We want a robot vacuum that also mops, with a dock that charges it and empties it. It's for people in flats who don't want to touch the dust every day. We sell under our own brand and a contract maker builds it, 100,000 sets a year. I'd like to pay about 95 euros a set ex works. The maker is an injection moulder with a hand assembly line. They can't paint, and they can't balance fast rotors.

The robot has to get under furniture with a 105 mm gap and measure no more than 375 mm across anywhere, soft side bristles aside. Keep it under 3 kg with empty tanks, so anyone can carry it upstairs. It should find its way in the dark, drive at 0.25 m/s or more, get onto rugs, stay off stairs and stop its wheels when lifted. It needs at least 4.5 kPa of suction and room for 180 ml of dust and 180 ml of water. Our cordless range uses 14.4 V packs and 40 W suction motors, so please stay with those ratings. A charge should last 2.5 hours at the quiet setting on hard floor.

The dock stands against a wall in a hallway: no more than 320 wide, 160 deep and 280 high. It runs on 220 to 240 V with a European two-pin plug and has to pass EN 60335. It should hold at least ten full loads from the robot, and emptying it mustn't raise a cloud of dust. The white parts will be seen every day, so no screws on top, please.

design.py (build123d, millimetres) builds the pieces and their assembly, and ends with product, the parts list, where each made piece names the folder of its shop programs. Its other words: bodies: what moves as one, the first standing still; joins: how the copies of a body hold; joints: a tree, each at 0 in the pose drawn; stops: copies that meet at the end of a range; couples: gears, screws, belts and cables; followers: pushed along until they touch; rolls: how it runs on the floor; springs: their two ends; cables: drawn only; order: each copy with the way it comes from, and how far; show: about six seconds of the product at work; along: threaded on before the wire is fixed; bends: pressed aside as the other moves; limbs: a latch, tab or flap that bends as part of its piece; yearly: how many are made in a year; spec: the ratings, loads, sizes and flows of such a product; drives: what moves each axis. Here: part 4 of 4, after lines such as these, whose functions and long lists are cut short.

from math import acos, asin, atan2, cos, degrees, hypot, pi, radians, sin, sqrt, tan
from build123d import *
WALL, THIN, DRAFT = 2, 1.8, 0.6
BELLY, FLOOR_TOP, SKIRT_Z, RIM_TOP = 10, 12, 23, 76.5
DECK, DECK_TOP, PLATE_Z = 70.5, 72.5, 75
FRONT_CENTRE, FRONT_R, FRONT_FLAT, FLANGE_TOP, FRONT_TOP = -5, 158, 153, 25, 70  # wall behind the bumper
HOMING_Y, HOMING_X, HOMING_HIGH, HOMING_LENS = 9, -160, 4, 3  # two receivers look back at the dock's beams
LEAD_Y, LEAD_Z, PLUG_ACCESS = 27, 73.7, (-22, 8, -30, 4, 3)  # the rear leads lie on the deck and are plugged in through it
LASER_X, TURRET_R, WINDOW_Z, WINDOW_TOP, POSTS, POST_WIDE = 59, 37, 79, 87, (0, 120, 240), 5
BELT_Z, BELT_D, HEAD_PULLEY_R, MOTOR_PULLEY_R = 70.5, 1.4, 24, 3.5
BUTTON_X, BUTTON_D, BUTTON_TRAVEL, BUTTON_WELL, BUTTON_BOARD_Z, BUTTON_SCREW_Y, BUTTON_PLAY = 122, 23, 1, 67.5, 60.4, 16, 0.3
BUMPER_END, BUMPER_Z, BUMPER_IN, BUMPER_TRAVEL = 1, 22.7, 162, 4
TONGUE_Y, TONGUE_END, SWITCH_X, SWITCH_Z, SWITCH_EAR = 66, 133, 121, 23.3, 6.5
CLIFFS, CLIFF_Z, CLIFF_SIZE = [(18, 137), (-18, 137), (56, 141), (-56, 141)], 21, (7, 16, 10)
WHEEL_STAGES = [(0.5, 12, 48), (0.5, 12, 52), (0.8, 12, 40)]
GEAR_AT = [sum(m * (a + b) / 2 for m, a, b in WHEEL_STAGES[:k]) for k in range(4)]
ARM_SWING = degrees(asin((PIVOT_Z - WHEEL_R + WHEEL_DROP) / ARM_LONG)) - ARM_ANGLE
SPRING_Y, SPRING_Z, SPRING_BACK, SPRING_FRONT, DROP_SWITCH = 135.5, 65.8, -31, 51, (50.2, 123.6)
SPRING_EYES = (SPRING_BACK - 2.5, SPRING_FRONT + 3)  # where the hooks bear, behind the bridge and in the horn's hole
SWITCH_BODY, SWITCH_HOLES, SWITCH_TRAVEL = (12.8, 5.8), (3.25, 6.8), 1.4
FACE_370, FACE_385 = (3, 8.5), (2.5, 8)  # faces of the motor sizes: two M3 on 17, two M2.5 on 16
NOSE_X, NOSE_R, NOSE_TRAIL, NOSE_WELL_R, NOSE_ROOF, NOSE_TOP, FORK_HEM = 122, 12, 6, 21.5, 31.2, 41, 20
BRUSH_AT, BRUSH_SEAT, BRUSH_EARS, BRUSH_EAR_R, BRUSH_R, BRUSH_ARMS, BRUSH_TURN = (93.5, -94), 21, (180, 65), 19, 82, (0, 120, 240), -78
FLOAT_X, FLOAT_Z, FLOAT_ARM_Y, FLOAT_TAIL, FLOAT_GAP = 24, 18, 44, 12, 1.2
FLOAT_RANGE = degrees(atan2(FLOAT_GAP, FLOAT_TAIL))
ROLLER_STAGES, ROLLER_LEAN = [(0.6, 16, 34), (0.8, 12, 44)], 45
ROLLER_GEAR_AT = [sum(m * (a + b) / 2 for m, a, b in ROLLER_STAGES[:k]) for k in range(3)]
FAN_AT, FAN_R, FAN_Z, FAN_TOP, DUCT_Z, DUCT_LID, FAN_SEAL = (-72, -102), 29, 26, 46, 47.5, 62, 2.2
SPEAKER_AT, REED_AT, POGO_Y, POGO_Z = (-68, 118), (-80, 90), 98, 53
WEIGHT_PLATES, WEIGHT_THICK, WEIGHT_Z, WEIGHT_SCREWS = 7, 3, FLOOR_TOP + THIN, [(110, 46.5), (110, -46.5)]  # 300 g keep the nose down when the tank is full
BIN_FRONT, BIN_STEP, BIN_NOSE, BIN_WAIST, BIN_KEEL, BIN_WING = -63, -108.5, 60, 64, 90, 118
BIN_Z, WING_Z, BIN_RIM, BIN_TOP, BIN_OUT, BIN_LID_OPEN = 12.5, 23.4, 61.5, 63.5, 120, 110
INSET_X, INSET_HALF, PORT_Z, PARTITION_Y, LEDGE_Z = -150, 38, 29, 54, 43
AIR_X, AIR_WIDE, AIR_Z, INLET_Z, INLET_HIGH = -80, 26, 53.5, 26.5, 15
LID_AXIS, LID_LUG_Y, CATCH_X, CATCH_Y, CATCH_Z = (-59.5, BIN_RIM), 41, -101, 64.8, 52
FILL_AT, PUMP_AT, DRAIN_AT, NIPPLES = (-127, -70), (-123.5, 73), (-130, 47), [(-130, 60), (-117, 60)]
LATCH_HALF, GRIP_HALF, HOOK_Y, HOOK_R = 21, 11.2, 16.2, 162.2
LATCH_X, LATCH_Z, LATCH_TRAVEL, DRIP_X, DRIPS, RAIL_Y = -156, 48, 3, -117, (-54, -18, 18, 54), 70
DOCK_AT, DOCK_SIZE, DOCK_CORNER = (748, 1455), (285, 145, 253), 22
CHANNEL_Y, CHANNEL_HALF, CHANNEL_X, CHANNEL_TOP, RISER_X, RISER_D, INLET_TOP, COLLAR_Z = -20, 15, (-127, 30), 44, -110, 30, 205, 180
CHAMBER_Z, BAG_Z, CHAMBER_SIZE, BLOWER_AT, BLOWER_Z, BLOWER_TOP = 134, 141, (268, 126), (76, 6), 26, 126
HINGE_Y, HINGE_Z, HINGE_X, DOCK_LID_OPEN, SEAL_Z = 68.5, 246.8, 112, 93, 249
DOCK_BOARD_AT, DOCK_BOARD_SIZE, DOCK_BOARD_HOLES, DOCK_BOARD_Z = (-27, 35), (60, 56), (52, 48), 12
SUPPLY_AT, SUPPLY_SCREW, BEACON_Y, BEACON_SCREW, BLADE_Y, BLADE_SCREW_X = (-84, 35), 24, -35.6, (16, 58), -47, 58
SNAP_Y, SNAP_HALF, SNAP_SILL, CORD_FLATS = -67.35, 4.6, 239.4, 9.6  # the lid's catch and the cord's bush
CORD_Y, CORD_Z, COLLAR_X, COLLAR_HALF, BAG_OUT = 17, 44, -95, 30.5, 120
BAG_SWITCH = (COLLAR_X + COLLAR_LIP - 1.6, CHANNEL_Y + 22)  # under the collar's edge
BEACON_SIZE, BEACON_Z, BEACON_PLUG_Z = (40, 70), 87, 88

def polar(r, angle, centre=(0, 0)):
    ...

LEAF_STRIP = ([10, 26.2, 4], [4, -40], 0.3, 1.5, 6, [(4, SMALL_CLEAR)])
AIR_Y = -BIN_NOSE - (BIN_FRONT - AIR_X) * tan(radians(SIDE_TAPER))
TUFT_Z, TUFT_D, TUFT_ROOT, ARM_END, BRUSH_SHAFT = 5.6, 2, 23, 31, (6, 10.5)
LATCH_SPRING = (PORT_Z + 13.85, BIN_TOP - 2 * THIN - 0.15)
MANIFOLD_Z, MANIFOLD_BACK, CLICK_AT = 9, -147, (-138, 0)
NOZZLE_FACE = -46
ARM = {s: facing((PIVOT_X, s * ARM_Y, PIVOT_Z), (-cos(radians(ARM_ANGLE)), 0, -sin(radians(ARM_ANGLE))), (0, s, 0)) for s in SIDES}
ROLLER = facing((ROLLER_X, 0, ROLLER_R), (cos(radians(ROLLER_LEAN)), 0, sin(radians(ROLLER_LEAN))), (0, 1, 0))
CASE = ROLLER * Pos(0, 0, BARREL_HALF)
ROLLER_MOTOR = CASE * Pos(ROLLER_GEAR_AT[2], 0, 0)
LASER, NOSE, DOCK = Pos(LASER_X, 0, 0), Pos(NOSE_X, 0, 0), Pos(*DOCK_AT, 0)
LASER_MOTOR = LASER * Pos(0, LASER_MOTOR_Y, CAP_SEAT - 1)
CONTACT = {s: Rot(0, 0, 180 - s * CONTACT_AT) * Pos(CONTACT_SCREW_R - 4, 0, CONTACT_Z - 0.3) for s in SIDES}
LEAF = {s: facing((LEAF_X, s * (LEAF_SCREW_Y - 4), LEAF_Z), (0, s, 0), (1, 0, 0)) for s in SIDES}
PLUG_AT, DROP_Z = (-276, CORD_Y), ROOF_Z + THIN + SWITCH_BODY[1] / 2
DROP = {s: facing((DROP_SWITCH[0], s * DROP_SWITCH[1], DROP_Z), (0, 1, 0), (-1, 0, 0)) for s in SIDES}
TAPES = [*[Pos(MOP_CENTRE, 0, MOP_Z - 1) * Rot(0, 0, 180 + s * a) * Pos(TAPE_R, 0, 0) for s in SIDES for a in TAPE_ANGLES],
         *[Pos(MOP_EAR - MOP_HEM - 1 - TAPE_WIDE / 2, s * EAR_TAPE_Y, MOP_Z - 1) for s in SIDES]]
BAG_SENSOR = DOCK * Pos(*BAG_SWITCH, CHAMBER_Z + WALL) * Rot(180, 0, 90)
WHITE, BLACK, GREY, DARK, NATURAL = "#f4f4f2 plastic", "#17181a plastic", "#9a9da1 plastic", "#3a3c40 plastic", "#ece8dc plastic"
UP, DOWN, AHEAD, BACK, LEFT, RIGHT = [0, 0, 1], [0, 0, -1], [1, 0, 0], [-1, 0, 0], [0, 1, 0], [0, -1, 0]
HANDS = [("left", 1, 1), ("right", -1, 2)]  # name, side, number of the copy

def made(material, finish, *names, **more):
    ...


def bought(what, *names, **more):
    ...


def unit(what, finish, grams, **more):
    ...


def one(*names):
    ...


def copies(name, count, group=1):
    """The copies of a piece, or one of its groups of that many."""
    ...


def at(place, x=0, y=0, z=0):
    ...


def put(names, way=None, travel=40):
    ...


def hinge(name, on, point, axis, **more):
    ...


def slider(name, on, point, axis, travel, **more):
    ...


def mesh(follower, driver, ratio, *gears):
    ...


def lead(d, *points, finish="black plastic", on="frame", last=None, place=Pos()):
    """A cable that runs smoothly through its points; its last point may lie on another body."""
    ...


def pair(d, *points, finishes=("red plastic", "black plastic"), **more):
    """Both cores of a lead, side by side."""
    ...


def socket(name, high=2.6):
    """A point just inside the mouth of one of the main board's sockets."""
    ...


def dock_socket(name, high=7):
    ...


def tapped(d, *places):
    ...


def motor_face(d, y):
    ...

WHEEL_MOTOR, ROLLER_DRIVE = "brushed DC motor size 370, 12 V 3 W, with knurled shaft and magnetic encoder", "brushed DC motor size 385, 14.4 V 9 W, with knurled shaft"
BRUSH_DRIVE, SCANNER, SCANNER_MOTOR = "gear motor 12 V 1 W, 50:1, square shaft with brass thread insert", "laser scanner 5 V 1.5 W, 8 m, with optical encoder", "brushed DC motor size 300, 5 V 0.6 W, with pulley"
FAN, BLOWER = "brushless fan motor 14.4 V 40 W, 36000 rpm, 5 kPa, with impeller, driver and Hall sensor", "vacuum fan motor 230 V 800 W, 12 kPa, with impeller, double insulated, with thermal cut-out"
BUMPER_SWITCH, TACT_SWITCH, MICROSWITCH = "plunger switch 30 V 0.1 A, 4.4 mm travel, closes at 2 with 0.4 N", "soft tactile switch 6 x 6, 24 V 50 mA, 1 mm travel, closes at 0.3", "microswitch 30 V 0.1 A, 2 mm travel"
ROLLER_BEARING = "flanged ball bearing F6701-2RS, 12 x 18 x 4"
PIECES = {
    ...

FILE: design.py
    **made("stainless steel 304", "stainless steel", "Metal filter", "Button spring", "Latch spring"),
    **made("spring steel", "steel", "Wheel spring"),
    **made("galvanised steel DX51D", "zinc steel", "Nose weight"),
    **made("stainless spring steel 301", "stainless steel", "Bumper spring", flexible=True),
    **made("phosphor bronze", "nickel", "Charging contact", "Dock contact", flexible=True),
    **made("cold-heading steel C10C", "zinc steel", "Nose stem"),
    **made("FR4", "green", "Main board", "Button board", "Dock board", "Beacon board"),
    **bought("TAPPING 2.9x9.5", "Shell screw", "Axle screw", "Housing screw", "Brush motor screw", "Gear case screw", "Pivot cap screw", "Duct screw", "Hatch screw", "Board screw",
             "Dock board screw", "Supply screw", "Chamber screw", "Inlet screw", "Weight screw"),
    **bought("TAPPING 2.2x6.5", "Turret screw", "Laser screw", "Button board screw", "Contact cover screw", "Contact screw", "Strip screw", "Spring screw", "Switch screw", "Arm screw",
             "Gear cover screw", "Duct cover screw", "Dock contact screw", "Beacon screw", "Guard screw"),
    **bought("ISO7045 M3x5", "Wheel motor screw, nylon patch", "Side brush screw, nylon patch"), **bought("ISO7045 M2.5x5", "Roller motor screw, nylon patch"),
    **bought("ISO2338 2x16", "First gear pin"), **bought("ISO2338 2x14", "Gear pin"), **bought("ISO2338 2x8", "Lid pin"), **bought("ISO2338 3x12", "Roller pin"),
    "Hinge pin": unit("grooved pin ISO 8742 3 x 12", "zinc steel", 0.7), "Nose axle": unit("steel axle 2.5 x 24, knurled at one end", "zinc steel", 0.9),
    **bought("DIN6799 3.2", "Nose clip"), **bought("FOOT 10x2", "Dock foot"), **bought("MAGNET 6x3", "Mop magnet"),
    "Axle bush": unit("flanged sintered bronze bush 8 x 11 x 6", "bronze", 2.2, material="sintered bronze"),
    "Roller bearing outer ring": unit(ROLLER_BEARING, "steel", 1.9), "Roller bearing inner ring": unit(ROLLER_BEARING, "steel", 1.5),
    "Weight washer": unit("large washer ISO 7093 3.2 x 9, captive on its screw", "zinc steel", 0.35, material="mild steel S235"),
    "Wheel motor": unit(WHEEL_MOTOR, "zinc steel", 42, threads=motor_face(*FACE_370)), "Wheel motor rotor": unit(WHEEL_MOTOR, "steel", 20),
    "Roller motor": unit(ROLLER_DRIVE, "zinc steel", 54, threads=motor_face(*FACE_385)), "Roller motor rotor": unit(ROLLER_DRIVE, "steel", 26),
    "Side brush motor": unit(BRUSH_DRIVE, DARK, 46), "Side brush shaft": unit(BRUSH_DRIVE, NATURAL, 2, threads=tapped(3, ((0, 0, BRUSH_SHAFT[1] - BRUSH_SEAT), (0, 0, BRUSH_SHAFT[1] - BRUSH_SEAT + 6)))),
    "Laser base": unit(SCANNER, BLACK, 85), "Laser head": unit(SCANNER, BLACK, 70),
    "Laser motor": unit(SCANNER_MOTOR, "zinc steel", 16), "Laser motor rotor": unit(SCANNER_MOTOR, "steel", 6),
    "Laser belt": unit("square rubber belt 1.4 x 1.4", "black rubber", 0.4, material="rubber"),
    "Fan": unit(FAN, BLACK, 115), "Fan impeller": unit(FAN, NATURAL, 35),
    "Blower": unit(BLOWER, "zinc steel", 430), "Blower rotor": unit(BLOWER, "aluminium", 220),
    "Battery": unit("lithium-ion pack of four 18650 cells, 14.4 V 2.6 Ah, with protection board, thermistor and socket", "#2d62b8 plastic", 200),
    "Bumper switch": unit(BUMPER_SWITCH, BLACK, 1), "Bumper switch plunger": unit(BUMPER_SWITCH, NATURAL, 0.1),
    "Button switch": unit(TACT_SWITCH, BLACK, 0.2), "Button switch plunger": unit(TACT_SWITCH, BLACK, 0.05),
    "Wheel drop switch": unit(MICROSWITCH, BLACK, 0.6), "Wheel drop switch plunger": unit(MICROSWITCH, NATURAL, 0.05),
    "Bag switch": unit(MICROSWITCH, BLACK, 0.6), "Bag switch plunger": unit(MICROSWITCH, NATURAL, 0.05),
    "Cliff sensor": unit("infrared reflection sensor 3.3 V 20 mA", BLACK, 2), "Infrared sensor": unit("infrared range sensor and receiver 3.3 V 20 mA", BLACK, 3),
    "Homing receiver": unit("infrared receiver 38 kHz, 3.3 V 1 mA", BLACK, 0.5),
    "Mop sensor": unit("reed switch 14 x 4, 30 V 0.1 A", BLACK, 0.4), "Speaker": unit("loudspeaker 28 mm, 8 ohm 1 W", BLACK, 7),
    "Pump": unit("diaphragm pump 5 V 0.5 W, 20 ml/min, with anti-siphon check valve", NATURAL, 16),
    "Pump pins": unit("spring pin connector, 2 poles, 1 A, 2.2 mm stroke", BLACK, 1), "Pump pads": unit("pad connector, 2 poles, 1 A", BLACK, 1),
    "Bristle tuft": unit("nylon bristle tuft 2 x 59", BLACK, 0.2, material="PA6", flexible=True), "Roller bristles": unit("nylon bristle strip 152 long", DARK, 4, material="PA6", flexible=True),
    "Mesh filter": unit("nylon filter mesh, 150 microns", NATURAL, 0.5, material="fabric"), "Pleated filter": unit("pleated filter, class E11, with foam edge", WHITE, 6, material="paper"),
    "Hook tape": unit("hook-and-loop fastener 16 x 40, self-adhesive hooks and sew-on loops", BLACK, 0.2, material="fabric"),
    "Hook strip": unit("hook-and-loop fastener 16 x 220, self-adhesive hooks and sew-on loops", BLACK, 1.2, material="fabric"),
    "Supply": unit("enclosed power supply 230 V to 19 V 0.6 A, class II", BLACK, 55), "Cord grip": unit("strain relief bush with two flats for a 6 mm cord", BLACK, 1, material="PA6"),
    "Mains plug": unit("mains plug CEE 7/17, 250 V 16 A", BLACK, 30), "Dust bag": unit("fleece dust bag 2.5 l with card collar and rubber flap", WHITE, 25, material="felt"),
}

HOOK_TAPES = [*copies("Hook tape", len(TAPES)), "Hook strip-1"]
BODIES = {
    "frame": ["Chassis-1"],
    "nose swivel": one("Nose fork", "Nose stem", "Nose clip", "Nose axle"), "nose wheel": one("Nose wheel"),
    "side brush": [*one("Side brush shaft", "Side brush", "Side brush screw, nylon patch"), *copies("Bristle tuft", 3)],
    "roller float": [*one("Roller housing", "Roller gear case", "Roller gear cover", "Roller motor", "Roller bearing cap", "Roller bearing outer ring", "Roller cover", "Scraper"), "Gear pin-3",
                     *copies("Gear case screw", 2), *copies("Gear cover screw", 3), *copies("Roller motor screw, nylon patch", 2)],
    "roller": [*one("Socket gear", "Roller bearing inner ring", "Roller core", "Roller drive cap", "Roller idle cap", "Roller pin"), *copies("Roller blade", 2), *copies("Roller bristles", 2)],
    "roller cluster": one("Roller cluster gear"), "roller motor": one("Roller motor rotor", "Roller pinion"),
    "laser head": one("Laser head"), "laser motor": one("Laser motor rotor"), "fan": one("Fan impeller"),
    "bumper": [*one("Bumper", "Bumper window", "Bumper rubber", "Bumper trim", "Bumper strip"), *copies("Strip screw", 5)],
    "button": one("Button"), "button switch": one("Button switch plunger"),
    "bin": [*one("Bin body", "Tank top", "Fill plug", "Pump", "Pump pads", "Manifold", "Dust outlet", "Outlet flap", "Inlet flap", "Filter frame", "Lid gasket", "Mesh filter", "Sponge filter",
                 "Pleated filter", "Mop bracket", "Mop magnet", "Mop cloth"), *copies("Lid pin", 2), *copies("Latch spring", 2), *HOOK_TAPES],
    "bin latch": one("Bin latch"), "bin lid": one("Bin lid"),
    "dock lid": one("Dock lid", "Dock lid seal"), "dust bag": one("Dust bag"), "bag switch": one("Bag switch plunger"), "blower": one("Blower rotor"),
}

# The two flaps are glued along their top edge only and swing open in the air stream; they are drawn shut
# Mop bracket and roller cover click on and come off by hand, and filters and roller lift out
JOINS = [[f"{a}-1", f"{b}-1", how] for how, pairs in {
    "weld": [("Bumper window", "Bumper"), ("Bumper trim", "Bumper"), ("Fan duct lid", "Fan duct"), ("Tank top", "Bin body"), ("Manifold", "Bin body")],
    "glue": [("Bumper rubber", "Bumper"), ("Battery pad", "Chassis"), ("Fan cushion", "Chassis"), ("Fan seal", "Fan duct"), ("Duct seal", "Fan duct"), ("Speaker", "Chassis"), ("Mop sensor", "Chassis"),
             ("Pump pins", "Chassis"), ("Bellows", "Bellows ring"), ("Inlet seal", "Bellows ring"), ("Bellows ring", "Chassis"), ("Scraper", "Roller cover"), ("Pump", "Bin body"), ("Pump pads", "Bin body"), ("Inlet flap", "Bin body"), ("Outlet flap", "Dust outlet"), ("Lid gasket", "Filter frame"),
             ("Mop magnet", "Mop bracket"), ("Nozzle seal", "Nozzle"), ("Nozzle", "Dock base"), ("Riser", "Dock base"), ("Light guide", "Dock housing"), ("Metal filter", "Bag chamber"), ("Dock lid seal", "Dock lid"),
             ("Dust outlet", "Bin body"), ("Collar seal", "Bag inlet"), ("Bag switch", "Bag chamber"), ("Roller drive cap", "Roller core"), ("Roller idle cap", "Roller core")],
    "press": [("Laser motor", "Laser base"), ("Nose stem", "Nose fork"), ("Nose axle", "Nose fork"), ("Roller pinion", "Roller motor rotor"),
              ("Roller pin", "Roller idle cap"), ("Roller bearing outer ring", "Roller gear case"), ("Socket gear", "Roller bearing inner ring"), ("Pleated filter", "Filter frame"), ("Fill plug", "Tank top"),
              ("Blower cup", "Dock base"), ("Blower", "Blower cup"), ("Blower collar", "Bag chamber"), ("Blower collar", "Blower")],
    "snap": [("Top plate", "Upper shell"), ("Roller cover", "Roller housing"), ("Mop bracket", "Manifold"), ("Nose clip", "Nose stem"), ("Cord grip", "Dock base")],
    "solder": [("Button switch", "Button board")],
}.items() for a, b in pairs]
JOINS += [[name, host, how] for names, host, how in [
    (copies("Cliff sensor", 4), "Chassis-1", "glue"), (copies("Bristle tuft", 3), "Side brush-1", "overmould"), (["Gear pin-3"], "Roller gear case-1", "press"),
    (copies("Roller blade", 2) + copies("Roller bristles", 2), "Roller core-1", "glue"), (copies("Lid pin", 2), "Bin body-1", "glue"), (HOOK_TAPES, "Mop bracket-1", "glue"),
    (HOOK_TAPES, "Mop cloth-1", "sew"), (copies("Homing receiver", 2), "Contact cover-1", "glue"), (copies("Dock foot", 4), "Dock base-1", "glue"), (copies("Hinge pin", 2), "Bag chamber-1", "press")] for name in names]

CATCH_BEND = 7
LIMBS = [{"name": "lid catch", "of": "Bin lid-1", "box": [[CATCH_X - 4.2, CATCH_Y - 1, CATCH_Z - 6], [CATCH_X + 4.2, CATCH_Y + 2, BIN_RIM - 0.2]],
          "at": [CATCH_X, CATCH_Y + 0.8, BIN_RIM - 0.2], "axis": AHEAD, "range": [0, CATCH_BEND]},
         {"name": "dock catch", "of": "Dock lid-1", "box": [[-SNAP_HALF - 0.2, SNAP_Y - 0.2, SNAP_SILL - 4], [SNAP_HALF + 0.2, SNAP_Y + 1.7, DOCK_SIZE[2] - WALL - 0.2]],
          "at": at(DOCK, 0, SNAP_Y + 0.75, DOCK_SIZE[2] - WALL - 0.2), "axis": AHEAD, "range": [0, 6]}]
JOINTS = [
    hinge("nose swivel", "frame", (NOSE_X, 0, NOSE_ROOF + 5), UP), hinge("nose wheel", "nose swivel", (NOSE_X - NOSE_TRAIL, 0, NOSE_R), LEFT),
    hinge("side brush", "frame", (*BRUSH_AT, BRUSH_SEAT), UP),
    hinge("roller float", "frame", (FLOAT_X, 0, FLOAT_Z), LEFT, range=[0, FLOAT_RANGE]),
    hinge("roller", "roller float", at(ROLLER), LEFT), hinge("roller cluster", "roller float", at(CASE, ROLLER_GEAR_AT[1], 0, 7), LEFT), hinge("roller motor", "roller float", at(ROLLER_MOTOR), LEFT),
    hinge("laser head", "frame", (LASER_X, 0, BELT_Z), UP), hinge("laser motor", "frame", at(LASER_MOTOR), UP), hinge("fan", "frame", (*FAN_AT, FAN_Z), UP),
    slider("bumper", "frame", (BUMPER_IN, 0, FLANGE_TOP), BACK, BUMPER_TRAVEL),  # a knock from the side also skews it within its play
    slider("button", "frame", (BUTTON_X, 0, PLATE_Z), DOWN, BUTTON_TRAVEL),
    slider("button switch", "frame", (BUTTON_X, 0, BUTTON_WELL - 3), DOWN, 1),
    slider("bin", "frame", (BIN_STEP, 0, BIN_Z), BACK, BIN_OUT, comes_out=True, after={"bin latch": LATCH_TRAVEL}),
    slider("bin latch", "bin", (LATCH_X, 0, LATCH_Z), DOWN, LATCH_TRAVEL),
    hinge("bin lid", "bin", (LID_AXIS[0], 0, LID_AXIS[1]), LEFT, range=[0, BIN_LID_OPEN], after={"bin latch": LATCH_TRAVEL, "bin": BIN_OUT, "lid catch": CATCH_BEND}),
    hinge("dock lid", "frame", at(DOCK, 0, HINGE_Y, HINGE_Z), BACK, range=[0, DOCK_LID_OPEN], holds_by="hand"), hinge("blower", "frame", at(DOCK, *BLOWER_AT, 60), UP),
    slider("bag switch", "frame", at(BAG_SENSOR, 0, 0, 4), UP, SWITCH_TRAVEL),
    slider("dust bag", "frame", at(DOCK, BAG_SWITCH[0], CHANNEL_Y, COLLAR_Z), UP, BAG_OUT, comes_out=True, holds_by=one("Collar seal", "Dust bag"), after={"dock lid": DOCK_LID_OPEN}),
]
STOPS = [{"joint": joint, "at": end, "between": between} for joint, end, between in [
    ("roller float", 0, one("Roller housing", "Chassis")), ("roller float", FLOAT_RANGE, one("Roller housing", "Pivot cap")),
    ("bumper", 0, one("Bumper strip", "Chassis")), ("bumper", BUMPER_TRAVEL, one("Bumper strip", "Chassis")), ("bumper", BUMPER_TRAVEL, one("Bumper", "Chassis")),
    ("button", 0, one("Button", "Top plate")), ("button", BUTTON_TRAVEL, one("Button", "Upper shell")),
    ("bin latch", 0, one("Bin latch", "Dust outlet")), ("bin latch", LATCH_TRAVEL, one("Bin latch", "Dust outlet")),
    ("bin lid", 0, one("Bin lid", "Bin body")), ("bin lid", BIN_LID_OPEN, one("Bin lid", "Bin body")), ("dock lid", DOCK_LID_OPEN, one("Dock lid", "Bag chamber")),
    ("dust bag", 0, one("Dust bag", "Bag inlet"))]]
COUPLES = [
    mesh("roller cluster", "roller", ROLLER_STAGES[0][2] / ROLLER_STAGES[0][1], "Roller cluster gear-1", "Socket gear-1"),
    mesh("roller motor", "roller cluster", ROLLER_STAGES[1][2] / ROLLER_STAGES[1][1], "Roller pinion-1", "Roller cluster gear-1"),
    {"follows": "laser motor", "drive": "laser head", "between": one("Laser motor rotor", "Laser head"), "belt": "Laser belt-1"},
]
DRIVES = [{"joint": joint, "by": one(*by), "rated": rated, "peak": peak, "speed": 6 * rpm} for joint, by, rated, peak, rpm in [
    ("roller", ("Roller motor", "Roller motor rotor"), 0.05, 0.15, 1300), ("side brush", ("Side brush motor", "Side brush shaft"), 0.03, 0.1, 160),
    ("laser head", ("Laser motor", "Laser motor rotor"), 0.003, 0.01, 300), ("fan", ("Fan", "Fan impeller"), 0.008, 0.014, 36000), ("blower", ("Blower", "Blower rotor"), 0.13, 0.3, 30000)]]
SPRINGS = [
    {"copy": "Button spring-1", "from": ["frame", [BUTTON_X, 0, BUTTON_WELL]], "to": ["button", [BUTTON_X, 0, PLATE_Z + 0.3]]},
    *[{"copy": f"Latch spring-{n}", "from": ["bin", [LATCH_X, s * HOOK_Y, LATCH_SPRING[0]]], "to": ["bin latch", [LATCH_X, s * HOOK_Y, LATCH_SPRING[1]]]} for _, s, n in HANDS],
]
FOLLOWERS = [{"joint": "button switch", "between": one("Button switch plunger", "Button"), "toward": -1},
             {"joint": "bag switch", "between": one("Bag switch plunger", "Dust bag"), "toward": 1},
             {"joint": "dock catch", "between": one("Dock lid", "Bag chamber"), "toward": -1}]
WHEEL_STEPS = []

for hand, s, n in HANDS:
    case, housing, outward, inward = f"{hand.title()} arm case-1", f"{hand.title()} wheel housing-1", [0, s, 0], [0, -s, 0]
    motor, rotor, small, first, second, axle, hub, tread, lid, bearing, pull = (f"{name}-{n}" for name in (
        "Wheel motor", "Wheel motor rotor", "Wheel pinion", "First gear", "Second gear", "Axle gear", "Wheel hub", "Tyre", "Arm cover", "Axle bush", "Wheel spring"))
    pins = [f"First gear pin-{n}", f"Gear pin-{n}"]
    arm, train = f"{hand} arm", [f"{hand} motor", f"{hand} first gear", f"{hand} second gear", f"{hand} wheel"]
    BODIES |= {arm: [case, lid, motor, bearing, *copies("Arm screw", 4, n), *copies("Wheel motor screw, nylon patch", 2, n), *pins],
               **dict(zip(train, ([rotor, small], [first], [second], [axle, hub, tread, f"Axle screw-{n}"])))}
    JOINS += [[small, rotor, "press"], [bearing, case, "press"], [tread, hub, "overmould"], [f"Wheel drop switch-{n}", housing, "stake"], *[[pin, case, "press"] for pin in pins]]
    JOINTS += [hinge(arm, "frame", at(ARM[s]), RIGHT, range=[0, ARM_SWING], lifted=True), *[hinge(name, arm, at(ARM[s], x, 0, 4), LEFT) for name, x in zip(train, GEAR_AT)]]
    STOPS += [{"joint": arm, "at": end, "between": [case, housing]} for end in (0, ARM_SWING)]
    BODIES |= {f"{hand} bumper switch": [f"Bumper switch plunger-{n}"], f"{hand} drop switch": [f"Wheel drop switch plunger-{n}"]}
    JOINTS += [slider(f"{hand} bumper switch", "frame", (SWITCH_X + 3, s * TONGUE_Y, SWITCH_Z + 3.2), BACK, BUMPER_TRAVEL),
               slider(f"{hand} drop switch", "frame", at(DROP[s], 0, 0, 4), BACK, SWITCH_TRAVEL)]
    FOLLOWERS += [{"joint": f"{hand} bumper switch", "between": [f"Bumper switch plunger-{n}", "Bumper-1"], "toward": -1},
                  {"joint": f"{hand} drop switch", "between": [f"Wheel drop switch plunger-{n}", case], "toward": -1}]
    gears = [small, first, second, axle]
    COUPLES += [mesh(train[k], train[k + 1], WHEEL_STAGES[k][2] / WHEEL_STAGES[k][1], *gears[k:k + 2]) for k in (2, 1, 0)]
    DRIVES += [{"joint": train[3], "by": [motor, rotor], "rated": 0.25, "peak": 0.7, "speed": 520}]
    SPRINGS += [{"copy": pull, "from": ["frame", [SPRING_EYES[0], s * SPRING_Y, SPRING_Z]], "to": [arm, [SPRING_EYES[1], s * SPRING_Y, SPRING_Z]]},
                {"copy": f"Bumper spring-{n}", "from": ["frame", at(LEAF[s], 4)], "to": ["bumper", at(LEAF[s], sum(LEAF_STRIP[0][:2]) + 0.4, 0, 2)]}]
    WHEEL_STEPS += [
        {"group": f"{hand} tyre", "steps": [put([hub]), put([tread], inward, 20)]},
        {"group": f"{hand} module", "steps": [
            put([case]), put([bearing], outward, 25), put([motor, rotor], inward, 40), put(copies("Wheel motor screw, nylon patch", 2, n), outward, 25), put([small], outward, 20),
            put(pins, outward, 20), put([first], outward, 20), put([second], outward, 20), put([axle], outward, 35), put([lid], outward, 15),
            put(copies("Arm screw", 4, n), outward, 15), put([f"@{hand} tyre"], inward, 45), put([f"Axle screw-{n}"], inward, 20)]},
        put([f"@{hand} module"], UP, 90), put([housing], UP, 40), put(copies("Housing screw", 3, n), UP), put([f"Wheel drop switch-{n}", f"Wheel drop switch plunger-{n}"], UP, 20), put([pull], UP, 20)]

ORDER = [
    put(["Chassis-1"]), put(copies("Cliff sensor", 4), UP, 60), put(one("Speaker", "Mop sensor", "Pump pins", "Fan cushion"), UP, 70),
    put(copies("Bumper spring", 2), UP, 60), put(copies("Spring screw", 2), AHEAD, 20),
    {"group": "nose", "steps": [put(["Nose fork-1"]), put(["Nose stem-1"], DOWN, 45), put(["Nose wheel-1"], DOWN, 30), put(["Nose axle-1"], LEFT)]},
    put(["@nose"], DOWN, 50), put(["Nose clip-1"], BACK, 10),
    put(one("Side brush motor", "Side brush shaft"), UP, 70), put(copies("Brush motor screw", 2), UP, 60),
    {"group": "roller gearbox", "steps": [
        put(["Roller gear case-1"]), put(one("Roller bearing outer ring", "Roller bearing inner ring"), LEFT, 20), put(one("Roller motor", "Roller motor rotor"), RIGHT, 20), put(copies("Roller motor screw, nylon patch", 2), LEFT, 25), put(["Roller pinion-1"], LEFT, 20), put(["Gear pin-3"], LEFT, 20)]},
    {"group": "roller unit", "steps": [
        put(["Roller housing-1"]), put(["@roller gearbox"], LEFT, 50), put(copies("Gear case screw", 2), LEFT, 30), put(["Socket gear-1"], LEFT, 25), put(["Roller cluster gear-1"], LEFT, 20),
        put(["Roller gear cover-1"], LEFT, 15), put(copies("Gear cover screw", 3), LEFT, 15)]},
    put(["@roller unit"], UP, 80), {"put": copies("Pivot cap", 2), "path": [[0, 0, 3], [6, 0, 0], [0, 0, 60]]}, put(copies("Pivot cap screw", 2), UP, 60),
    {"group": "bellows", "steps": [put(["Bellows ring-1"]), put(["Bellows-1"], AHEAD, 10), put(["Inlet seal-1"], BACK, 10)]}, put(["@bellows"], BACK, 120),
    *WHEEL_STEPS,
    put(one("Fan", "Fan impeller"), UP, 70),
    {"group": "duct", "steps": [put(["Fan duct-1"]), put(["Fan duct lid-1"], UP, 10), put(["Fan seal-1"], DOWN, 15), put(["Duct seal-1"], LEFT, 10)]},
    put(["@duct"], UP), put(copies("Duct screw", 2), UP),
    put(copies("Bumper switch", 2) + copies("Bumper switch plunger", 2), UP, 60), put(copies("Switch screw", 4), UP, 60), put(copies("Infrared sensor", 2), UP),
    *[put([plate], UP, 60) for plate in copies("Nose weight", WEIGHT_PLATES)], put(copies("Weight washer", 2), UP), put(copies("Weight screw", 2), UP),
    put(["Main board-1"], UP), put(copies("Board screw", 4), UP),
    {"group": "latch", "steps": [put(["Bin latch-1"]), put(copies("Latch spring", 2), DOWN, 20)]},
    {"group": "dust outlet", "steps": [put(["Dust outlet-1"]), put(["Outlet flap-1"], BACK, 25), put(["@latch"], AHEAD, 60)]},
    {"group": "filter", "steps": [put(["Filter frame-1"]), put(["Mesh filter-1"], UP, 20), put(["Sponge filter-1"], UP, 20), put(["Pleated filter-1"], UP, 20), put(["Lid gasket-1"], UP, 10)]},
    {"group": "bin", "steps": [
        put(["Bin body-1"]), put(["@dust outlet"], BACK, 65), put(one("Pump", "Pump pads"), UP, 55), put(["Tank top-1"], UP, 10), put(["Fill plug-1"], UP, 10), put(["Manifold-1"], DOWN, 10),
        put(["Inlet flap-1"], UP, 55), put(["@filter"], UP, 25), put(["Bin lid-1"], UP, 20), put(["Lid pin-1"], LEFT, 30), put(["Lid pin-2"], RIGHT, 30)]},
    put(["@bin"], BACK, 140),
    {"group": "button board", "steps": [put(["Button board-1"]), put(one("Button switch", "Button switch plunger"), UP, 10)]},
    {"group": "contacts", "steps": [put(["Contact cover-1"]), put(copies("Charging contact", 2), DOWN, 20), put(copies("Contact screw", 2), DOWN, 20), put(copies("Homing receiver", 2), AHEAD, 25)]},
    {"group": "scanner", "steps": [put(one("Laser base", "Laser head")), put(one("Laser motor", "Laser motor rotor"), DOWN, 25), {"put": ["Laser belt-1"], "in_place": "wound"}]},
    {"group": "shell", "steps": [
        put(["Upper shell-1"]), put(["@button board"], DOWN, 50), put(copies("Button board screw", 2), DOWN, 50), put(["@contacts"], BACK), put(copies("Contact cover screw", 2), UP, 20),
        put(["@scanner"], UP), put(copies("Laser screw", 4), UP), put(["Turret cap-1"], UP), put(copies("Turret screw", 3), UP)]},
    put(["@shell"], UP, 70), put(copies("Shell screw", 10), DOWN, 60),
    put(["Button spring-1"], UP, 20), put(["Button-1"], UP, 20), put(["Top plate-1"], UP),
    {"group": "bumper", "steps": [put(["Bumper-1"]), put(one("Bumper window", "Bumper rubber"), AHEAD, 170), put(["Bumper trim-1"], UP, 10)]},
    put(["@bumper"], AHEAD, 170), put(["Bumper strip-1"], DOWN, 30), put(copies("Strip screw", 5), DOWN, 30),
    put(["Battery pad-1"], DOWN), put(["Battery-1"], DOWN), put(["Battery hatch-1"], DOWN, 20), put(copies("Hatch screw", 2), DOWN, 30),
    {"group": "roller", "steps": [
        put(["Roller core-1"]), put(copies("Roller blade", 2) + copies("Roller bristles", 2), LEFT, 160), put(["Roller drive cap-1"], LEFT, 15), put(["Roller idle cap-1"], RIGHT, 15),
        put(["Roller pin-1"], RIGHT, 15), put(["Roller bearing cap-1"], RIGHT, 15)]},
    {"put": ["@roller"], "turn": {"at": at(CASE, 0, 0, 0.7 - WALL), "axis": AHEAD, "angle": 10.5}, "path": [[0, -3, -0.6], [0, -3, -1.4], [0, 0, -50]]},
    {"group": "roller cover", "steps": [put(["Roller cover-1"]), put(["Scraper-1"], DOWN, 10)]}, put(["@roller cover"], DOWN, 30),
    {"group": "side brush", "steps": [put(["Side brush-1"]), *[put([name], [*polar(1, BRUSH_TURN + a), 0], 15) for name, a in zip(copies("Bristle tuft", 3), BRUSH_ARMS)]]},
    put(["@side brush"], DOWN, 25), put(["Side brush screw, nylon patch-1"], DOWN, 20),
    {"group": "mop", "steps": [put(["Mop bracket-1"]), put(["Mop magnet-1"], UP, 10), put(HOOK_TAPES, DOWN, 10), put(["Mop cloth-1"], DOWN, 10)]}, put(["@mop"], BACK, 140),
    {"group": "panel", "steps": [
        put(["Sensor panel-1"]), put(copies("Dock contact", 2), LEFT, 30), put(copies("Dock contact screw", 2), LEFT, 30), put(["Contact guard-1"], LEFT, 30), put(copies("Guard screw", 2), LEFT, 20),
        put(["Beacon board-1"], LEFT, 20), put(copies("Beacon screw", 2), LEFT, 20)]},
    {"group": "housing", "steps": [put(["Dock housing-1"]), put(["Light guide-1"], LEFT, 30)]},
    {"group": "bag inlet", "steps": [put(["Bag inlet-1"]), put(["Collar seal-1"], AHEAD, 15)]},
    {"group": "chamber", "steps": [
        put(["Bag chamber-1"]), put(["Metal filter-1"], UP, 125), put(["@bag inlet"], UP, 125), put(one("Bag switch", "Bag switch plunger"), DOWN, 20), put(copies("Inlet screw", 2), UP, 125), put(["Blower collar-1"], DOWN, 20)]},
    {"group": "dock lid", "steps": [put(["Dock lid-1"]), put(["Dock lid seal-1"], DOWN, 20)]},
    {"group": "dock", "steps": [
        put(["Dock base-1"]), put(copies("Dock foot", 4) + ["Duct cover-1"], DOWN, 10), put(copies("Duct cover screw", 5), DOWN, 15), put(["Nozzle-1"], RIGHT, 50), put(["@panel"], UP, 90),
        put(["Nozzle seal-1"], RIGHT), put(one("Dock board", "Supply", "Blower cup", "Riser"), UP, 130), put(copies("Dock board screw", 4) + copies("Supply screw", 2), UP, 130),
        put(["Cord grip-1"], BACK, 15), put(one("Blower", "Blower rotor"), UP, 130), put(["@housing"], UP, 60), put(["@chamber"], UP, 130), put(copies("Chamber screw", 4), UP, 130),
        put(["Dust bag-1"], UP, 125), put(["@dock lid"], UP, 20), put(["Hinge pin-1"], AHEAD, 45), put(["Hinge pin-2"], BACK, 45)]},
    put(["@dock"], UP, 20), put(["Mains plug-1"], UP),
]

# Rails. Battery 14.4 V, 10 A plug and fuse, then the main switch, which the button closes and the controller holds: both wheel bridges (limited to 1.5 A each),
# the switches of roller (2 A) and side brush (0.3 A), each with a shunt, and the fan's own driver (2.8 A); with the converters 8.9 A at most. Switched off, the pack feeds nothing.
# The charger works by itself from the dock's 19 V: 0.5 A to 16.8 V, with precharge, end of charge and the pack's thermistor. Battery or dock feed the two converters.
# 5 V, 2 A: scanner (through its own switch) and its motor, pump, amplifier. 3.3 V, 2 A: navigation computer with radio, controller, gyroscope, encoders, cliff, infrared and homing sensors, button lamps.
# Encoders and drop switches share the wheel sockets, bumper switches and sensors the two sensor sockets, the mop sensor the pump's, the homing receivers the contacts'. The button stops all drives.
# Dock: 230 V, 6.3 A fuse, to the supply and through the relay to the blower; 19 V, 0.6 A, through a resetting fuse to the contacts and through a 5 V converter to controller, relay, beacon and bag switch.
MAINS = ("brown plastic", "blue plastic")
CABLES = [
    *pair(2, (66, -63, 30.8), (66, -67, 33), (66, -74, 31), (66, -82, 22), (66, -92, 20), (66, -98, 28), (66, -92, 38), (66, -80, 43), socket("battery", 4)),  # plugs into the pack's top; its loop lets the pack drop out
    *pair(1.3, socket("roller"), (13, 33, 44), (9, 45, 46.4), last="roller float"),
    *pair(1, socket("side brush"), (88, -75, 48), (90, -78, 58), (92, -86, 63), (BRUSH_AT[0], BRUSH_AT[1] + 2, BRUSH_SEAT + 36)),
    *pair(1.6, socket("fan"), (11, -50, 47), (5, -68, 47), (-4, -87, 44), (-22, -93, 35), (-35, -92.5, 30), (-44.8, -92, 29)),  # round the end of the floating roller unit
    *pair(1.3, socket("laser", 6), (69, 63, 53), (81, 65, 57), (89, 58, 53), (81, 53, 49), (69, 53, 52), (63, 45, 58), (61, 33, 58)),
    *pair(1, socket("button"), (111, -3, 44), (119, -13, 44), (130, -17, 47), (133, -9, 52), (124, -4, 54), (116, -1, 55), (113, 0, BUTTON_BOARD_Z)),
    *pair(1, socket("pump"), (10, 14, 48), (-20, 30, 53), (-45, 62, 55), (-70, 88, 56), (BIN_STEP + 6, POGO_Y, POGO_Z + 4)),
    *pair(1, socket("pump"), (10, 11, 48), (-22, 27, 50), (-47, 62, 49), (-58, 82, 36), (-65, 89, 20), (REED_AT[0] + 7, REED_AT[1], FLOOR_TOP + 2)),
    *pair(1, socket("speaker"), (19, 46, 47), (17, 47, 58), (6, 50, 64), (-20, 58, 60), (-44, 76, 54), (-56, 94, 42), (-61, 106, 22)),
    *pair(1, socket("left sensors"), (118, 42, 47), (128, 22, 50), (134, 7, 50), (143, 2, 50)),
    *pair(1, socket("right sensors"), (114, -52, 46), (119, -72, 49), (115, -90, 50), (106.7, -100.4, 50)),
    *pair(1, socket("left sensors"), (112, 53, 45), (111, 74, 45), (96, 100, 43), (82, 114, 39), (*polar(*CLIFFS[2][::-1]), CLIFF_Z + CLIFF_SIZE[2])),

    *pair(1, socket("right sensors"), (110, -54, 45), (106, -70, 47), (92, -75, 42), (83, -86, 41), (79, -98, 42), (79, -112, 39), (*polar(*CLIFFS[3][::-1]), CLIFF_Z + CLIFF_SIZE[2])),
    *pair(1, (BIN_STEP - 5, POGO_Y, POGO_Z + 3), (-119, 94, 52), (-122, 86, 44), (-123, 81, 38), on="bin"),
    *[lead(3, (x, y, 20), (x, y + 0.5, 48), (PUMP_AT[0] + 5 * s, y + 7, 57), (PUMP_AT[0] + 4 * s, PUMP_AT[1], 48.5), on="bin", finish="clear") for (x, y), s in zip(NIPPLES, (-1, 1))],  # water tubes
    lead(6, (PLUG_AT[0] + 26, CORD_Y, 18), (-225, CORD_Y, 19), (-190, CORD_Y, 31), (-160, CORD_Y, 42.5), (-146, CORD_Y, CORD_Z), (-132, CORD_Y, CORD_Z), place=DOCK),
    *pair(1.6, (-132, CORD_Y, CORD_Z), (-112, 22, 46), (-90, 40, 46), (-72, 52, 45), (-50, 53, 41), dock_socket("mains", 10), finishes=MAINS, place=DOCK),
    *pair(1.6, dock_socket("blower", 10), (-11, 48, 43), (10, 34, 52), (30, 26, 56), (47.4, 22.5, 56), finishes=MAINS, place=DOCK),
    *pair(1.6, dock_socket("feed", 10), (-34, 48, 44), (-56, 42, 52), (-70, 42, DOCK_BOARD_Z + 24), finishes=MAINS, place=DOCK),
    *pair(1.3, dock_socket("supply"), (-48, 14, 38), (-60, 20, 46), (-70, 26, DOCK_BOARD_Z + 24), place=DOCK),
    *pair(1, dock_socket("beacon"), (-24, 8, 46), (-8, -18, 78), (0, BEACON_Y + 1.6, BEACON_PLUG_Z), place=DOCK),
    *pair(1, dock_socket("bag"), (-14, 16, 55), (2, 8, 78), (-30, -2, 94), (-60, 22, 100), (-86, 14, 112), (BAG_SWITCH[0], BAG_SWITCH[1] + 5, CHAMBER_Z + WALL - 10.4), place=DOCK),
    lead(1.4, dock_socket("contacts"), (-40, 8, 44), (-52, -20, 50), (-BLADE_SCREW_X, -39, 47), (-BLADE_SCREW_X, -45, 52), (-BLADE_SCREW_X, BLADE_Y + 0.3, 63), place=DOCK),
    lead(1.4, dock_socket("contacts"), (-34, 6, 46), (10, -22, 50), (46, -31, 47), (BLADE_SCREW_X, -39, 47), (BLADE_SCREW_X, -45, 52), (BLADE_SCREW_X, BLADE_Y + 0.3, 63), finish="red plastic", place=DOCK),  # meets the robot's left contact
]
for hand, s, n in HANDS:
    CABLES += [
        *pair(1.3, socket(f"{hand} wheel"), (55, s * 77, 45), at(ARM[s], -9, 0, -37), last=f"{hand} arm"),
        *pair(1, socket(f"{hand} wheel"), (39, s * 80, 50), (35, s * 92, 62), (32, s * 104, 66), (33, s * 114, 66), at(DROP[s], -5 * s, 0, 10.4)),
        lead(1.4, socket("charge"), (12, -12 + 2 * s, 44), (0, -12 + 6 * s, 52), (-10, -12 + 10 * s, 68), (-22, -12 + 12 * s, LEAD_Z), (-60, s * (LEAD_Y - 3), LEAD_Z), (-90, s * LEAD_Y, LEAD_Z),
             (-126, s * LEAD_Y, LEAD_Z), (-133, s * LEAD_Y, 70.5), (-139, s * LEAD_Y, 67.4), at(CONTACT[s], 0.5, 0, -0.7), finish="red plastic" if s > 0 else "black plastic"),
        *pair(1, socket("charge"), (12, -12 + s, 44), (0, -11 + 2 * s, 52), (-10, -10 + 3 * s, 68), (-22, -9 + 3 * s, LEAD_Z), (-60, 4 * s - 2, LEAD_Z), (-95, 5 * s, LEAD_Z), (-140, 6 * s, LEAD_Z), (HOMING_X + 8, s * HOMING_Y, LEAD_Z)),
        *pair(1, socket(f"{hand} sensors"), (116, s * 46, 42), (127, s * 43, 39), (*polar(*CLIFFS[n - 1][::-1]), CLIFF_Z + CLIFF_SIZE[2])),
        *pair(1, socket(f"{hand} sensors"), (112, s * 51, 41), (118, s * 62, 37), (SWITCH_X - 2, s * TONGUE_Y, SWITCH_Z + 6.4))]

FLOWS = [
    {"of": "air", "in": [AIR_X, AIR_Y + 12, AIR_Z + 4], "out": [*FAN_AT, DUCT_Z + 1], "bore": 6},  # from the filter to the fan
    {"of": "air", "in": at(DOCK, 0, NOZZLE_FACE + 3, PORT_Z), "out": at(DOCK, COLLAR_X + 12, CHANNEL_Y, COLLAR_Z), "bore": 18},  # from the nozzle into the bag
    {"of": "water", "in": [*DRAIN_AT, BIN_Z + 3], "out": [*NIPPLES[0], 19], "bore": 1.2},  # from the tank to the pump
    {"of": "water", "in": [*NIPPLES[1], 19], "out": [DRIP_X, DRIPS[0], MANIFOLD_Z + 0.5], "bore": 1},  # from the pump to the cloth
]

# The pack holds 37 Wh. The hours are those of the quiet setting on a hard floor: fan 4 W, roller 3, wheels 3, side brush 0.6, scanner 2, boards 1.4, in all 14 W.
# The watts are the fan's at full suction, at which a charge lasts about 45 minutes; the robot then docks, charges and goes on.
product = {
    "name": "Robot vacuum and mop with self-emptying dock", "yearly": 100000,
    "pieces": PIECES, "bodies": BODIES, "joins": JOINS, "joints": JOINTS, "limbs": LIMBS, "stops": STOPS, "couples": COUPLES, "followers": FOLLOWERS, "drives": DRIVES, "springs": SPRINGS, "cables": CABLES, "order": ORDER,
    "bends": [["Bellows-1", "Roller housing-1"]],
    "rolls": {"along": AHEAD, "wheels": [["left wheel", "Tyre-1"], ["right wheel", "Tyre-2"], ["nose wheel", "Nose wheel-1"]]},
    "spec": {"grams": 2700 + 2000, "volts": 14.4, "watts": 40, "run_hours": 2.5, "flows": FLOWS},  # grams: robot and dock together; the rest: the robot
    "show": [
        {"move": {"roll": 250, "side brush": 720, "roller": 1080, "laser head": 900, "fan": 2160}, "seconds": 2.5, "steady": True},
        {"move": {"bumper": BUMPER_TRAVEL}, "seconds": 0.3},
        {"move": {"roll": 0, "bumper": 0, "side brush": 1440, "roller": 2160, "laser head": 1800, "fan": 4320}, "seconds": 2, "steady": True},
        {"move": {"blower": 1440, "dock lid": DOCK_LID_OPEN, "bin latch": LATCH_TRAVEL}, "seconds": 1},
        {"move": {"bin": BIN_OUT}, "seconds": 1},
    ],
}
